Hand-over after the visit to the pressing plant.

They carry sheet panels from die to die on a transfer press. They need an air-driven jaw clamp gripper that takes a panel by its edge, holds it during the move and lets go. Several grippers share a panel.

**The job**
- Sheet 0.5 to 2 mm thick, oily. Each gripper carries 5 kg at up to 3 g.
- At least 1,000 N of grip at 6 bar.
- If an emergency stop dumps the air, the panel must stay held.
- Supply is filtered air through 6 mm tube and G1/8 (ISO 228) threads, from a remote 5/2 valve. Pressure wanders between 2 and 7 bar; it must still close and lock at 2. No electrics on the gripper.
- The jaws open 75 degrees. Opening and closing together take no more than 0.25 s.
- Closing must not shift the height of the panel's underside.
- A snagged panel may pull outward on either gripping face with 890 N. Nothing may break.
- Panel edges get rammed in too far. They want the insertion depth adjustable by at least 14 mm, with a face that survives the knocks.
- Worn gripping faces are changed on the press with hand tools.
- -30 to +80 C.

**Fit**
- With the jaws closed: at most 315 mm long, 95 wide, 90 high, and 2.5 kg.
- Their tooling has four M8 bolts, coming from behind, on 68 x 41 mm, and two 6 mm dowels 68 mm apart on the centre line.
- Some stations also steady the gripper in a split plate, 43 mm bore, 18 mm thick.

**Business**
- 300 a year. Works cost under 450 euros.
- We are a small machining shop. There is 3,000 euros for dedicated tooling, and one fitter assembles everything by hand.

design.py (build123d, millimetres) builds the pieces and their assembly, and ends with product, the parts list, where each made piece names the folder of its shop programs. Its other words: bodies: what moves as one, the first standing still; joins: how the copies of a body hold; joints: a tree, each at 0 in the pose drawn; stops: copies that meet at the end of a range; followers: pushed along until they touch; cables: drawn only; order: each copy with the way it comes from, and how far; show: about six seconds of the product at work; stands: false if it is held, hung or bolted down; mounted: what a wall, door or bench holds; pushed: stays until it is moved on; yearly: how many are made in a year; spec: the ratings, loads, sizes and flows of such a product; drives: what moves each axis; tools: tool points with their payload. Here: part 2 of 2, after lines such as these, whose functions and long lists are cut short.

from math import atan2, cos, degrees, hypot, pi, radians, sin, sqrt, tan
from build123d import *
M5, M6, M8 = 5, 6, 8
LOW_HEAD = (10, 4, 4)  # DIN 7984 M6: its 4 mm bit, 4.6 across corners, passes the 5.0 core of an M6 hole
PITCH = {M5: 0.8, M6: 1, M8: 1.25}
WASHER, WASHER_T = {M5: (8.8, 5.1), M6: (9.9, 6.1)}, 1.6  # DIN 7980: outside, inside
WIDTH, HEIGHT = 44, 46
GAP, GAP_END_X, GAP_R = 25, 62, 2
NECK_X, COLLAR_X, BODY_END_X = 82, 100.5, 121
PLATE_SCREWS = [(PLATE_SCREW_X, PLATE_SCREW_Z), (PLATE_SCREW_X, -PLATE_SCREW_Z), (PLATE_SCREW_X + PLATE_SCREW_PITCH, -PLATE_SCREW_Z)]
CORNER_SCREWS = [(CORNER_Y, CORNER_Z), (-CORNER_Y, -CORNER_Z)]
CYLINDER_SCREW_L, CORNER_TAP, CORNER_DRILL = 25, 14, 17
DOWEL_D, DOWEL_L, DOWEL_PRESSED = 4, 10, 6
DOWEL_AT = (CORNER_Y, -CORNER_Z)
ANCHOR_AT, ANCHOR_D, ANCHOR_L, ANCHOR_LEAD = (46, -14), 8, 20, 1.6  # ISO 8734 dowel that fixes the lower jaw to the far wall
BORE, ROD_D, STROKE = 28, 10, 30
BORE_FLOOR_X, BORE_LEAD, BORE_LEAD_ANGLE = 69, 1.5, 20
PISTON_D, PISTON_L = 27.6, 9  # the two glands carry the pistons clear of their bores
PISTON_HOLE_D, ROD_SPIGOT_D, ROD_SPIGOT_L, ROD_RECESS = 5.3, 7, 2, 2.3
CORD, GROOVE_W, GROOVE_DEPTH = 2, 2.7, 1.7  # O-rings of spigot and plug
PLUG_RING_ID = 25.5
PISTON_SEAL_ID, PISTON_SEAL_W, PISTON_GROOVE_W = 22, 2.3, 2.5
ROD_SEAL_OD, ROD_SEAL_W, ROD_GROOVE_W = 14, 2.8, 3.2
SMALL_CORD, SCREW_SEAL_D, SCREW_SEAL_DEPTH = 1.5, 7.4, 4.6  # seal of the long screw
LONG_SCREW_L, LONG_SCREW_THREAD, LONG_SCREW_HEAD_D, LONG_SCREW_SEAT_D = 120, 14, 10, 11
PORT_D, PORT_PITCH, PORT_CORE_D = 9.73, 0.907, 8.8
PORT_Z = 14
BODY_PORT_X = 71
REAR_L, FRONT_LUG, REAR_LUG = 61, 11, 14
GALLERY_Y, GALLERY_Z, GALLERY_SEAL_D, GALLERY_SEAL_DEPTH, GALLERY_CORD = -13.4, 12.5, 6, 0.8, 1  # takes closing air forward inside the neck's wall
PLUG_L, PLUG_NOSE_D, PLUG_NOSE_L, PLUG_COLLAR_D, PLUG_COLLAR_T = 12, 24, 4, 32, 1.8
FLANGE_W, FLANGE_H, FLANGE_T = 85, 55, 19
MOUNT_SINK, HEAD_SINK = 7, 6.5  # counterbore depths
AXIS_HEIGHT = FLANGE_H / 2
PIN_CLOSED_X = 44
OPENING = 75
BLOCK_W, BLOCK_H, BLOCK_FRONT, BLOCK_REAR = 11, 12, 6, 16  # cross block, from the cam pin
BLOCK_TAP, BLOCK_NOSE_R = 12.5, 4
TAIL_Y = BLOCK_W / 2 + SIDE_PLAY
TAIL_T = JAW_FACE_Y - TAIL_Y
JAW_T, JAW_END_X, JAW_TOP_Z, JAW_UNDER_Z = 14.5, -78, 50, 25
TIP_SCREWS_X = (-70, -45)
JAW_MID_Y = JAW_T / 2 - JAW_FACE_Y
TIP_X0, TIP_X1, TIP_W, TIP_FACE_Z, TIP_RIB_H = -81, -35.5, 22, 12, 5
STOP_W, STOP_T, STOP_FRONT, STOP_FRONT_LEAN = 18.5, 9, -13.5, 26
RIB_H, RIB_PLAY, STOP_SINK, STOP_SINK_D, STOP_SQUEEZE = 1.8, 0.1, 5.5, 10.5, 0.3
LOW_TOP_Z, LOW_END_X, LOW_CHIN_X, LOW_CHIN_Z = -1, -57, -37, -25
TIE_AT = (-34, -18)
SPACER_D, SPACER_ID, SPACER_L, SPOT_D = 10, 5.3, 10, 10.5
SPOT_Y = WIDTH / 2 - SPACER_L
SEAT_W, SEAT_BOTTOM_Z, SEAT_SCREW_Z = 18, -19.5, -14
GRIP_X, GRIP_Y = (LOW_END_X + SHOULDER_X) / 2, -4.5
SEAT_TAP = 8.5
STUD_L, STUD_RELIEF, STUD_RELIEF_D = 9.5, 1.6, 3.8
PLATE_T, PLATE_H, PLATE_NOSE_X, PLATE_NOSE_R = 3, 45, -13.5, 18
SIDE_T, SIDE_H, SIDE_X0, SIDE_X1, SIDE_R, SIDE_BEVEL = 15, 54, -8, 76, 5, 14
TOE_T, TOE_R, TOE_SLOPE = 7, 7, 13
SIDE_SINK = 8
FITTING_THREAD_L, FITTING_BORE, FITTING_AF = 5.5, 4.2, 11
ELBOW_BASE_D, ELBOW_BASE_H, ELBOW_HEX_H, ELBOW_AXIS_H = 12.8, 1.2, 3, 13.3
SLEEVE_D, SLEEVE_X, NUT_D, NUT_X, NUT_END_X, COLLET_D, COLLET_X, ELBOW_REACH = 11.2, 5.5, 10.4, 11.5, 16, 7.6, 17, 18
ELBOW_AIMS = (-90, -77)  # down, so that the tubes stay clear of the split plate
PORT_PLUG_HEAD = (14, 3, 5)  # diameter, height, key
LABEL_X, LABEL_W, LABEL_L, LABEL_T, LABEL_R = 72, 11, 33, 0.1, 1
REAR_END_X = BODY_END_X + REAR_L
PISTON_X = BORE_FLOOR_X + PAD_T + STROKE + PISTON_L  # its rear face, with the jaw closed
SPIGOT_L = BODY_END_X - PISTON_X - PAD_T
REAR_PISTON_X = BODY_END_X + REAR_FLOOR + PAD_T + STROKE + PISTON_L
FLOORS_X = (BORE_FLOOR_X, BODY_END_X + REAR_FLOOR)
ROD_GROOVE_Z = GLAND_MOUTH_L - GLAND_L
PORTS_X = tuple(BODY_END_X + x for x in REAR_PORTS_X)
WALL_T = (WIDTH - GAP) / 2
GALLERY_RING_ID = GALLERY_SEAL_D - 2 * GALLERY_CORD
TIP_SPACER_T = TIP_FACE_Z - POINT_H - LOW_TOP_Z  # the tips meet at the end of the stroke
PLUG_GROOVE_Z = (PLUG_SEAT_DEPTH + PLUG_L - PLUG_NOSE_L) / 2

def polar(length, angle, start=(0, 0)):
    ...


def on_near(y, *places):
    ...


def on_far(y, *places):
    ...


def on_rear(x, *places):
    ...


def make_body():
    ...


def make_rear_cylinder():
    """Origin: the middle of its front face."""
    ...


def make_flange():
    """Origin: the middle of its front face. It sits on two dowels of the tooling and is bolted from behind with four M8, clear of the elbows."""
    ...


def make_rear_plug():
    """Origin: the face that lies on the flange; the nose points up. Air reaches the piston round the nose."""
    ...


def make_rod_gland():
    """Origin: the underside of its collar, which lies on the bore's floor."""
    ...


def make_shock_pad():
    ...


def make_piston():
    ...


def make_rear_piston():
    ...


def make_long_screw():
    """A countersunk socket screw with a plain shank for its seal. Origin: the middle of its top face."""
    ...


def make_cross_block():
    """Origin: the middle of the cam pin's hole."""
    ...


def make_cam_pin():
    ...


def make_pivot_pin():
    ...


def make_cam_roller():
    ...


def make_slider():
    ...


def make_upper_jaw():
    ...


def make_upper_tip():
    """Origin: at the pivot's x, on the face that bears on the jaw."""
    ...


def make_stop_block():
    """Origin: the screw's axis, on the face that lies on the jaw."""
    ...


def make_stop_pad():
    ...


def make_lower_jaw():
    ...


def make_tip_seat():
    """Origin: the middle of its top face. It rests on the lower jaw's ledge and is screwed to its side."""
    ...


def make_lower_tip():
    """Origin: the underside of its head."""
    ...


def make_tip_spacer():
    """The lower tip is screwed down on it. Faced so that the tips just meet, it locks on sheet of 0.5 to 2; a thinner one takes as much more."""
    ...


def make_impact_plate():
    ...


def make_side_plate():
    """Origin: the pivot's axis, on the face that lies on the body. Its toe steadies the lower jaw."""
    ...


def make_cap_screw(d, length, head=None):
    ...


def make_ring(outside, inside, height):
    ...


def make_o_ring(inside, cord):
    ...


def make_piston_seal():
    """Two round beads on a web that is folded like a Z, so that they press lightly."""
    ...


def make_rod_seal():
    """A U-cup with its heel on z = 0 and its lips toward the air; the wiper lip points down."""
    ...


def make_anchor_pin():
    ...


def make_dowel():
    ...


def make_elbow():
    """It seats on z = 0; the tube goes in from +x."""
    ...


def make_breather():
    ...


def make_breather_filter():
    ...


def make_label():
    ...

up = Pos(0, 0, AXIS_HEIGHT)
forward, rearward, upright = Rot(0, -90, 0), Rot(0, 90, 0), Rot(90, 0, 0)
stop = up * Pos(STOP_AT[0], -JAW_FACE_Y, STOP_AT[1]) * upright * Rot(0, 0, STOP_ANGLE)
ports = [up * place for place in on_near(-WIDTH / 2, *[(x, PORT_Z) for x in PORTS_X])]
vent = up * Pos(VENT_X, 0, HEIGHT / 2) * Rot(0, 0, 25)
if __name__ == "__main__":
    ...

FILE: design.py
    shock_pad, roller, slider, dowel = make_shock_pad(), make_cam_roller(), make_slider(), make_dowel()
    gland, rod_seal, piston_seal, plug_ring = make_rod_gland(), make_rod_seal(), make_piston_seal(), make_o_ring(PLUG_RING_ID, CORD)
    elbow, washer, cylinder_washer = make_elbow(), make_ring(*WASHER[M5], WASHER_T), make_ring(*WASHER[M6], WASHER_T)
    m5x12, m5x16, m6x25, m6x30 = make_cap_screw(M5, 12), make_cap_screw(M5, 16), make_cap_screw(M6, 25), make_cap_screw(M6, 30)
    cylinder_screw = make_cap_screw(M6, CYLINDER_SCREW_L, LOW_HEAD)
    assembly = Compound(children=[
        up * make_body(),  # Body-1
        up * Pos(BODY_END_X, 0, 0) * make_rear_cylinder(),  # Rear cylinder-1
        up * Pos(REAR_END_X, 0, 0) * make_flange(),  # Flange-1
        up * Pos(REAR_END_X, 0, 0) * forward * make_rear_plug(),  # Rear plug-1
        *[up * Pos(x, 0, 0) * rearward * gland for x in FLOORS_X],  # Rod gland
        *[up * Pos(x + ROD_GROOVE_Z, 0, 0) * rearward * rod_seal for x in FLOORS_X],  # Rod seal
        *[up * Pos(x, 0, 0) * rearward * shock_pad for x in (BORE_FLOOR_X, PISTON_X)],  # Shock pad
        *[up * Pos(x, 0, 0) * rearward * plug_ring for x in (BODY_END_X - SPIGOT_L / 2, REAR_END_X - PLUG_GROOVE_Z)],  # Plug seal
        up * Pos(BODY_END_X + GALLERY_SEAL_DEPTH / 2, GALLERY_Y, GALLERY_Z) * rearward * make_o_ring(GALLERY_RING_ID, GALLERY_CORD),  # Gallery seal-1
        *[up * Pos(x - DOWEL_PRESSED, *DOWEL_AT) * rearward * dowel for x in (BODY_END_X, REAR_END_X)],  # Dowel
        *[up * place * cylinder_washer for place in on_rear(BODY_END_X + FRONT_LUG, *CORNER_SCREWS)],  # Cylinder washer
        *[up * place * cylinder_screw for place in on_rear(BODY_END_X + FRONT_LUG + WASHER_T, *CORNER_SCREWS)],  # Cylinder screw
        *[up * place * m6x25 for place in on_rear(REAR_END_X + FLANGE_T - HEAD_SINK, *CORNER_SCREWS)],  # Flange screw
        up * Pos(PISTON_X, 0, 0) * forward * make_piston(),  # Piston-1
        up * Pos(REAR_PISTON_X, 0, 0) * forward * make_rear_piston(),  # Rear piston-1
        *[up * Pos(x - PISTON_L / 2, 0, 0) * rearward * piston_seal for x in (PISTON_X, REAR_PISTON_X)],  # Piston seal
        up * Pos(REAR_PISTON_X, 0, 0) * rearward * make_long_screw(),  # Long screw-1
        up * Pos(REAR_PISTON_X - SCREW_SEAL_DEPTH + SMALL_CORD / 2, 0, 0) * rearward * make_o_ring(M5, SMALL_CORD),  # Screw seal-1
        up * Pos(PIN_CLOSED_X, 0, 0) * make_cross_block(),  # Cross block-1
        up * Pos(PIN_CLOSED_X, 0, 0) * upright * make_cam_pin(),  # Cam pin-1
        *[up * Pos(PIN_CLOSED_X, way * (TAIL_Y + TAIL_T / 2), 0) * upright * roller for way in (-1, 1)],  # Cam roller
        *[up * Pos(PIN_CLOSED_X, way * (GAP + WALL_T) / 2, 0) * upright * slider for way in (-1, 1)],  # Slider
        up * upright * make_pivot_pin(),  # Pivot pin-1
        up * make_upper_jaw(),  # Upper jaw-1
        up * Pos(0, JAW_MID_Y, JAW_UNDER_Z) * make_upper_tip(),  # Upper tip-1
        *[up * Pos(x, JAW_MID_Y, JAW_TOP_Z - HEAD_SINK) * m6x30 for x in TIP_SCREWS_X],  # Tip screw
        stop * make_stop_block(),  # Stop block-1
        stop * make_stop_pad(),  # Stop pad-1
        stop * Pos(0, 0, STOP_T - STOP_SINK) * make_cap_screw(M6, 16),  # Stop screw-1
        up * make_lower_jaw(),  # Lower jaw-1
        up * on_far(WIDTH / 2 - ANCHOR_L, ANCHOR_AT)[0] * make_anchor_pin(),  # Anchor pin-1
        up * Pos(GRIP_X, 0, LOW_TOP_Z) * make_tip_seat(),  # Tip seat-1
        up * Pos(GRIP_X, -SEAT_W / 2, SEAT_SCREW_Z) * upright * washer,  # Lock washer-1
        up * Pos(GRIP_X, -SEAT_W / 2 - WASHER_T, SEAT_SCREW_Z) * upright * make_cap_screw(M5, 20),  # Seat screw-1
        up * Pos(GRIP_X, GRIP_Y, LOW_TOP_Z + TIP_SPACER_T) * make_lower_tip(),  # Lower tip-1
        up * Pos(GRIP_X, GRIP_Y, LOW_TOP_Z) * make_tip_spacer(),  # Tip spacer-1
        up * Pos(0, -WIDTH / 2, 0) * upright * make_impact_plate(),  # Impact plate-1
        *[up * place * washer for place in on_near(-WIDTH / 2 - PLATE_T, *PLATE_SCREWS)],  # Plate washer
        *[up * place * m5x12 for place in on_near(-WIDTH / 2 - PLATE_T - WASHER_T, *PLATE_SCREWS)],  # Plate screw
        up * Pos(0, WIDTH / 2, 0) * make_side_plate(),  # Side plate-1
        *[up * place * m5x16 for place in on_far(WIDTH / 2 + SIDE_T - SIDE_SINK, *PLATE_SCREWS)],  # Side screw
        up * on_far(SPOT_Y, TIE_AT)[0] * make_ring(SPACER_D, SPACER_ID, SPACER_L),  # Spacer-1
        up * on_far(WIDTH / 2 + TOE_T, TIE_AT)[0] * washer,  # Lock washer-2
        up * on_far(WIDTH / 2 + TOE_T + WASHER_T, TIE_AT)[0] * make_cap_screw(M5, 30),  # Tie screw-1
        *[place * Rot(0, 0, aim) * elbow for place, aim in zip(ports, ELBOW_AIMS)],  # Elbow
        up * on_near(-WIDTH / 2, (BODY_PORT_X, PORT_Z))[0] * make_cap_screw(PORT_D, FITTING_THREAD_L, PORT_PLUG_HEAD),  # Port plug-1
        vent * make_breather(),  # Breather-1
        vent * make_breather_filter(),  # Breather filter-1
        up * Pos(LABEL_X, 0, HEIGHT / 2) * make_label(),  # Label-1
    ])


def copies(name, count):
    return [f"{name}-{k + 1}" for k in range(count)]


def made(folder, material, finish):
    return {"folder": folder, "material": material, "finish": finish}


def m5_thread(male, start, end):
    return {"threads": [{"male": male, "d": M5, "pitch": PITCH[M5], "from": start, "to": end}]}


def black(name):
    return {"bought": name, "finish": "blackened steel"}


def o_ring(inside, cord):
    return {"bought": f"ORING {inside}x{cord}", "material": "rubber NBR", "finish": "black rubber"}


def lock_washer(d, grams):
    outside, inside = WASHER[d]
    return black(f"spring lock washer M{d}, DIN 7980, square section, {inside} x {outside} x {WASHER_T}") | {"material": "spring steel", "grams": grams}


def lip_seal(name, grams):
    return {"bought": f"pneumatic {name}, NBR, -30 to 80 C, 12 bar", "material": "rubber NBR", "finish": "black rubber", "grams": grams}


def put(names, way, travel):
    return {"put": [names] if isinstance(names, str) else names, "from": way, "travel": travel}


def in_port(x):
    """A point in the mouth of the elbow at x."""
    reach = polar(ELBOW_REACH - 1, ELBOW_AIMS[PORTS_X.index(x)])
    return [x + reach[0], -WIDTH / 2 - ELBOW_AXIS_H, AXIS_HEIGHT + PORT_Z + reach[1]]


FRONT, REAR, NEAR, FAR, ABOVE, BELOW = [-1, 0, 0], [1, 0, 0], [0, -1, 0], [0, 1, 0], [0, 0, 1], [0, 0, -1]
ALUMINIUM, ALLOY_STEEL, BEARING_STEEL = "aluminium 6061-T6", "alloy steel 42CrMo4", "bearing steel 100Cr6"
ELBOW = "push-in elbow G1/8, 6 mm tube, swivelling, nickel-plated brass, 16 bar"
VENT = "breather vent G1/8, brass, with porous sintered bronze filter"
PORT_THREAD = [{"male": True, "d": PORT_D, "pitch": PORT_PITCH, "from": [0, 0, 0], "to": [0, 0, -FITTING_THREAD_L]}]
RATED_BAR, MOST_BAR = 6, 7
CLOSING_AREA = 2 * pi / 4 * (BORE**2 - ROD_D**2)  # both rod sides
MOST_GRIP = 2400  # newtons on a tip at 7 bar, with the cam freshly greased
RATED_PULL = 890  # newtons from outside that the jaws bear unharmed; oiled sheet slips out sooner, at about 400, and the payload asks 150 at 3 g
GRIP_POINT = [GRIP_X, GRIP_Y, AXIS_HEIGHT + TIP_FACE_Z]

product = {
    "name": "Pneumatic sheet-metal clamp",
    "yearly": 300,
    "pieces": {
        "Body": made("body", ALUMINIUM, "#66655c anodised aluminium"),
        "Rear cylinder": made("rear_cylinder", ALUMINIUM, "#5e584e anodised aluminium"),
        "Flange": made("flange", ALUMINIUM, "aluminium"),
        "Rear plug": made("rear_plug", ALUMINIUM, "aluminium"),
        "Rod gland": made("rod_gland", "phosphor bronze", "bronze"),
        "Piston": made("piston", "stainless steel 303", "chrome"),
        "Rear piston": made("rear_piston", "stainless steel 303", "chrome"),
        "Long screw": made("long_screw", ALLOY_STEEL, "blackened steel") | m5_thread(True, [0, 0, LONG_SCREW_THREAD - LONG_SCREW_L], [0, 0, -LONG_SCREW_L]),
        "Cross block": made("cross_block", ALLOY_STEEL, "blackened steel") | m5_thread(False, [BLOCK_REAR - ROD_RECESS, 0, 0], [BLOCK_REAR - BLOCK_TAP, 0, 0]),
        "Cam pin": made("cam_pin", BEARING_STEEL, "ground steel"),
        "Pivot pin": made("pivot_pin", BEARING_STEEL, "ground steel"),
        "Cam roller": made("cam_roller", BEARING_STEEL, "ground steel"),
        "Slider": made("slider", BEARING_STEEL, "ground steel"),
        "Upper jaw": made("upper_jaw", ALLOY_STEEL, "blackened steel"),
        "Lower jaw": made("lower_jaw", ALLOY_STEEL, "blackened steel"),
        "Upper tip": made("upper_tip", "aluminium 7075-T6", "aluminium"),
        "Tip seat": made("tip_seat", "steel C45", "blackened steel") | m5_thread(False, [0, GRIP_Y, 0], [0, GRIP_Y, -SEAT_TAP]),
        "Lower tip": made("lower_tip", ALLOY_STEEL, "blackened steel") | m5_thread(True, [0, 0, -STUD_RELIEF], [0, 0, -STUD_L]),
        "Tip spacer": made("tip_spacer", "steel C45", "blackened steel"),
        "Stop block": made("stop_block", "steel C45", "nickel"),
        "Stop pad": made("stop_pad", "rubber", "#dcb914 rubber"),  # 90 Shore A urethane
        "Shock pad": made("shock_pad", "rubber", "#c99a3a rubber"),  # 90 Shore A urethane
        "Impact plate": made("impact_plate", "steel C45", "blackened steel"),
        "Side plate": made("side_plate", ALUMINIUM, "#b8932e anodised aluminium"),
        "Rod seal": lip_seal(f"rod seal with wiper lip {ROD_D} x {ROD_SEAL_OD} x {ROD_SEAL_W}, low-friction U-cup", 0.2),
        "Piston seal": lip_seal(f"piston seal {BORE} x {PISTON_SEAL_ID} x {PISTON_SEAL_W}, double-acting, low-friction Z section", 0.5),
        "Plug seal": o_ring(PLUG_RING_ID, CORD),
        "Gallery seal": o_ring(GALLERY_RING_ID, GALLERY_CORD),
        "Screw seal": o_ring(M5, SMALL_CORD),
        "Dowel": {"bought": f"ISO2338 {DOWEL_D}x{DOWEL_L}"},
        "Anchor pin": {"bought": f"hardened dowel pin {ANCHOR_D} m6 x {ANCHOR_L}, steel, ISO 8734", "material": "hardened steel, 60 HRC", "finish": "ground steel", "grams": 7.89},
        "Cylinder screw": black(f"low head socket cap screw M6 x {CYLINDER_SCREW_L}, DIN 7984, 10.9") | {
            "material": "steel", "grams": 7, "threads": [{"male": True, "d": M6, "pitch": PITCH[M6], "from": [0, 0, 0], "to": [0, 0, -CYLINDER_SCREW_L]}]},
        "Flange screw": black("ISO4762 M6x25"),
        "Tip screw": black("ISO4762 M6x30"),
        "Stop screw": black("ISO4762 M6x16"),
        "Seat screw": black("ISO4762 M5x20"),
        "Plate screw": black("ISO4762 M5x12"),
        "Side screw": black("ISO4762 M5x16"),
        "Tie screw": black("ISO4762 M5x30"),
        "Lock washer": lock_washer(M5, 0.42),
        "Plate washer": lock_washer(M5, 0.42),
        "Cylinder washer": lock_washer(M6, 0.49),
        "Spacer": {"bought": "aluminium round spacer M5 x 10, plain, outside 10", "material": "aluminium", "finish": "aluminium", "grams": 1.5},
        "Elbow": {"bought": ELBOW, "material": "brass", "finish": "chrome", "grams": 15, "threads": PORT_THREAD},
        "Port plug": {"bought": "blanking plug G1/8, short thread, captive seal, 5 mm hexagon socket, nickel-plated brass, 16 bar", "material": "brass", "finish": "chrome", "grams": 7, "threads": PORT_THREAD},
        "Breather": {"bought": VENT, "material": "brass", "finish": "brass", "grams": 5, "threads": PORT_THREAD},
        "Breather filter": {"bought": VENT, "material": "sintered bronze", "finish": "bronze", "grams": 0.7},
        "Label": {"bought": "self-adhesive polyester label 33 x 11, blank", "material": "PET", "finish": "white plastic", "grams": 0.05},
    },
    "bodies": {
        "frame": ["Body-1"],
        "piston": ["Piston-1", "Rear piston-1", *copies("Piston seal", 2), "Long screw-1", "Screw seal-1", "Cross block-1", "Cam pin-1",
                   *copies("Cam roller", 2), *copies("Slider", 2)],
        "upper jaw": ["Upper jaw-1", "Upper tip-1", *copies("Tip screw", 2), "Stop block-1", "Stop pad-1", "Stop screw-1"],
    },
    "joins": [
        ["Rod gland-1", "Body-1", "press"], ["Rod gland-2", "Rear cylinder-1", "press"],
        ["Pivot pin-1", "Body-1", "press"], ["Anchor pin-1", "Body-1", "press"],
        ["Shock pad-1", "Body-1", "glue"], ["Shock pad-2", "Rear cylinder-1", "glue"],
        ["Dowel-1", "Body-1", "press"], ["Dowel-2", "Rear cylinder-1", "press"],
        ["Stop pad-1", "Stop block-1", "glue"],
        ["Label-1", "Body-1", "glue"],
        ["Long screw-1", "Cross block-1", "glue"], ["Lower tip-1", "Tip seat-1", "glue"], ["Stop screw-1", "Upper jaw-1", "glue"],
        *[[screw, "Upper tip-1", "glue"] for screw in copies("Tip screw", 2)],
    ],
    "joints": [
        {"name": "piston", "type": "slide", "on": "frame", "moves": "piston", "at": [PIN_CLOSED_X, 0, AXIS_HEIGHT], "axis": FRONT, "range": [0, STROKE]},
        # The stop pad gives by the last half degree.
        {"name": "jaw", "type": "hinge", "on": "frame", "moves": "upper jaw", "at": [0, 0, AXIS_HEIGHT], "axis": FAR, "range": [0, OPENING + 0.5]},
    ],
    "followers": [{"joint": "jaw", "between": ["Upper jaw-1", "Cam roller-1"], "pushed": True}],
    "stops": [
        {"joint": "piston", "at": 0, "between": ["Piston-1", "Shock pad-2"]},
        {"joint": "piston", "at": STROKE, "between": ["Piston-1", "Shock pad-1"]},
        {"joint": "jaw", "at": 0, "between": ["Upper tip-1", "Lower tip-1"]},
        {"joint": "jaw", "at": OPENING, "between": ["Stop pad-1", "Body-1"]},
    ],
    # At 6 bar both rod sides close with 644 N, which grips with 1300 to 1600 N on each tip at a friction of 0.12.
    # Play takes 0.2 of the sheet's thickness, and spring and bite 0.35, so the ramp locks on sheet of 0.5 (with 1100 N) to 2.
    # The rear piston's full face opens with 369 N, and about 200 N undo the ramp.
    "drives": [{"joint": "piston", "by": ["Body-1", "Piston-1"], "rated": round(CLOSING_AREA * RATED_BAR / 10), "peak": round(CLOSING_AREA * MOST_BAR / 10), "speed": 320}],
    "tools": [{"on": "Upper tip-1", "at": GRIP_POINT, "payload_kg": 5}],
    # Supply: filtered air, 2 to 7 bar, from a remote 5/2 valve; the clamp has no electric part.
    # Close: first elbow, rear cylinder's rod side; on through the gallery in the neck's wall to the body's rod side.
    # Open: second elbow, back of the rear piston.
    # The back of the body's piston breathes through the vent.
    # Stop: the valve dumps the air, and the cam's ramp keeps the jaw locked.
    "cables": [],
    "order": [
        {"put": ["Body-1"]},
        {"group": "gland", "steps": [{"put": ["Rod gland-1"]}, put("Rod seal-1", FRONT, 8)]},
        put("@gland", REAR, 65),
        put("Shock pad-1", REAR, 60),
        put("Dowel-1", REAR, 12),
        {"group": "piston", "steps": [{"put": ["Piston-1"]}, put("Piston seal-1", REAR, 10)]},
        put("@piston", REAR, 70),
        {"group": "rear cylinder", "steps": [
            {"put": ["Rear cylinder-1"]}, {"group": "rear gland", "steps": [{"put": ["Rod gland-2"]}, put("Rod seal-2", FRONT, 8)]}, put("@rear gland", REAR, 65),
            put("Plug seal-1", FRONT, 10), put("Shock pad-2", FRONT, 5), put("Gallery seal-1", FRONT, 5), put("Dowel-2", REAR, 12)]},
        put("@rear cylinder", REAR, 20),
        # Laid in from the side, and tightened by a straight bit through the rear lug's tapped hole
        {"group": "upper screw", "steps": [{"put": ["Cylinder screw-1"]}, put("Cylinder washer-1", FRONT, 27)]},
        {"put": ["@upper screw"], "path": [[27, 0, 0], [0, 20, 20]]},
        {"group": "lower screw", "steps": [{"put": ["Cylinder screw-2"]}, put("Cylinder washer-2", FRONT, 27)]},
        {"put": ["@lower screw"], "path": [[27, 0, 0], [0, -20, -20]]},
        {"group": "rear piston", "steps": [{"put": ["Rear piston-1"]}, put("Piston seal-2", REAR, 10), put("Screw seal-1", REAR, 8)]},
        put("@rear piston", REAR, 80),
        put("Cross block-1", FRONT, 80),
        put("Long screw-1", REAR, 140),
        {"group": "plug", "steps": [{"put": ["Rear plug-1"]}, put("Plug seal-2", FRONT, 10)]},
        put("@plug", REAR, 20),
        put("Elbow-2", NEAR, 25),  # while a spanner still has room
        put("Flange-1", REAR, 15),
        put(copies("Flange screw", 2), REAR, 35),
        {"group": "lower jaw", "steps": [
            {"put": ["Lower jaw-1"]}, put("Tip seat-1", ABOVE, 25), put("Lock washer-1", NEAR, 10), put("Seat screw-1", NEAR, 25),
            put("Tip spacer-1", ABOVE, 10), put("Lower tip-1", ABOVE, 15)]},
        put("@lower jaw", FRONT, 75),
        {"group": "upper jaw", "steps": [
            {"put": ["Upper jaw-1"]}, put("Upper tip-1", BELOW, 10), put(copies("Tip screw", 2), ABOVE, 40),
            {"group": "stop", "steps": [{"put": ["Stop block-1"]}, put("Stop pad-1", NEAR, 15)]}, put("@stop", NEAR, 15), put("Stop screw-1", NEAR, 25)]},
        put("@upper jaw", ABOVE, 45),
        put("Pivot pin-1", NEAR, 50),  # pins, rollers, sliders and slots are greased as they go in, and later through the open fork
        put("Anchor pin-1", FAR, 25),
        put("Cam pin-1", NEAR, 50),
        put("Cam roller-1", NEAR, 25), put("Cam roller-2", FAR, 25),
        put("Slider-1", NEAR, 15), put("Slider-2", FAR, 15),
        put("Impact plate-1", NEAR, 10), put(copies("Plate washer", 3), NEAR, 10), put(copies("Plate screw", 3), NEAR, 20),
        put("Spacer-1", FAR, 15), put("Side plate-1", FAR, 10), put(copies("Side screw", 3), FAR, 30),
        put("Lock washer-2", FAR, 10), put("Tie screw-1", FAR, 35),  # steadies the lower jaw sideways
        put(["Breather-1", "Breather filter-1"], ABOVE, 15),
        put("Port plug-1", NEAR, 15),
        put("Elbow-1", NEAR, 25),
        put("Label-1", ABOVE, 10),
    ],
    "show": [{"move": {"piston": STROKE}, "seconds": 3, "steady": True}, {"move": {"piston": 0}, "seconds": 3, "steady": True}],
    "stands": False,
    "mounted": ["Flange-1"],
    "spec": {
        "grams": 1800,
        "size": [282, 85, 78],
        "mates": [["Body-1", "G1/8"], ["Rear cylinder-1", "G1/8"], ["Flange-1", "M8"]],
        "loads": [
            {"in": "Body-1", "bar": MOST_BAR}, {"in": "Rear cylinder-1", "bar": MOST_BAR},
            {"on": "Upper tip-1", "newtons": MOST_GRIP, "way": ABOVE, "at": GRIP_POINT},
            {"on": "Lower tip-1", "newtons": MOST_GRIP, "way": BELOW, "at": GRIP_POINT},
            {"on": "Upper tip-1", "newtons": RATED_PULL, "way": FRONT, "at": GRIP_POINT},
            {"on": "Lower tip-1", "newtons": RATED_PULL, "way": FRONT, "at": GRIP_POINT},
        ],
        "work": [{"drive": "piston", "by": "fluid", "out": "jaw", "travel": OPENING, "rated": round(CLOSING_AREA * RATED_BAR / 10)}],
        "flows": [
            *[{"of": "air", "bar": MOST_BAR, "in": in_port(PORTS_X[0]), "out": [x + STROKE / 2, 0, AXIS_HEIGHT + BORE / 3], "bore": 2.5} for x in FLOORS_X],
            {"of": "air", "bar": MOST_BAR, "in": in_port(PORTS_X[1]), "out": [REAR_END_X - PLUG_L + 1, 0, AXIS_HEIGHT + (BORE + PLUG_NOSE_D) / 4], "bore": 1.5},
        ],
    },
}
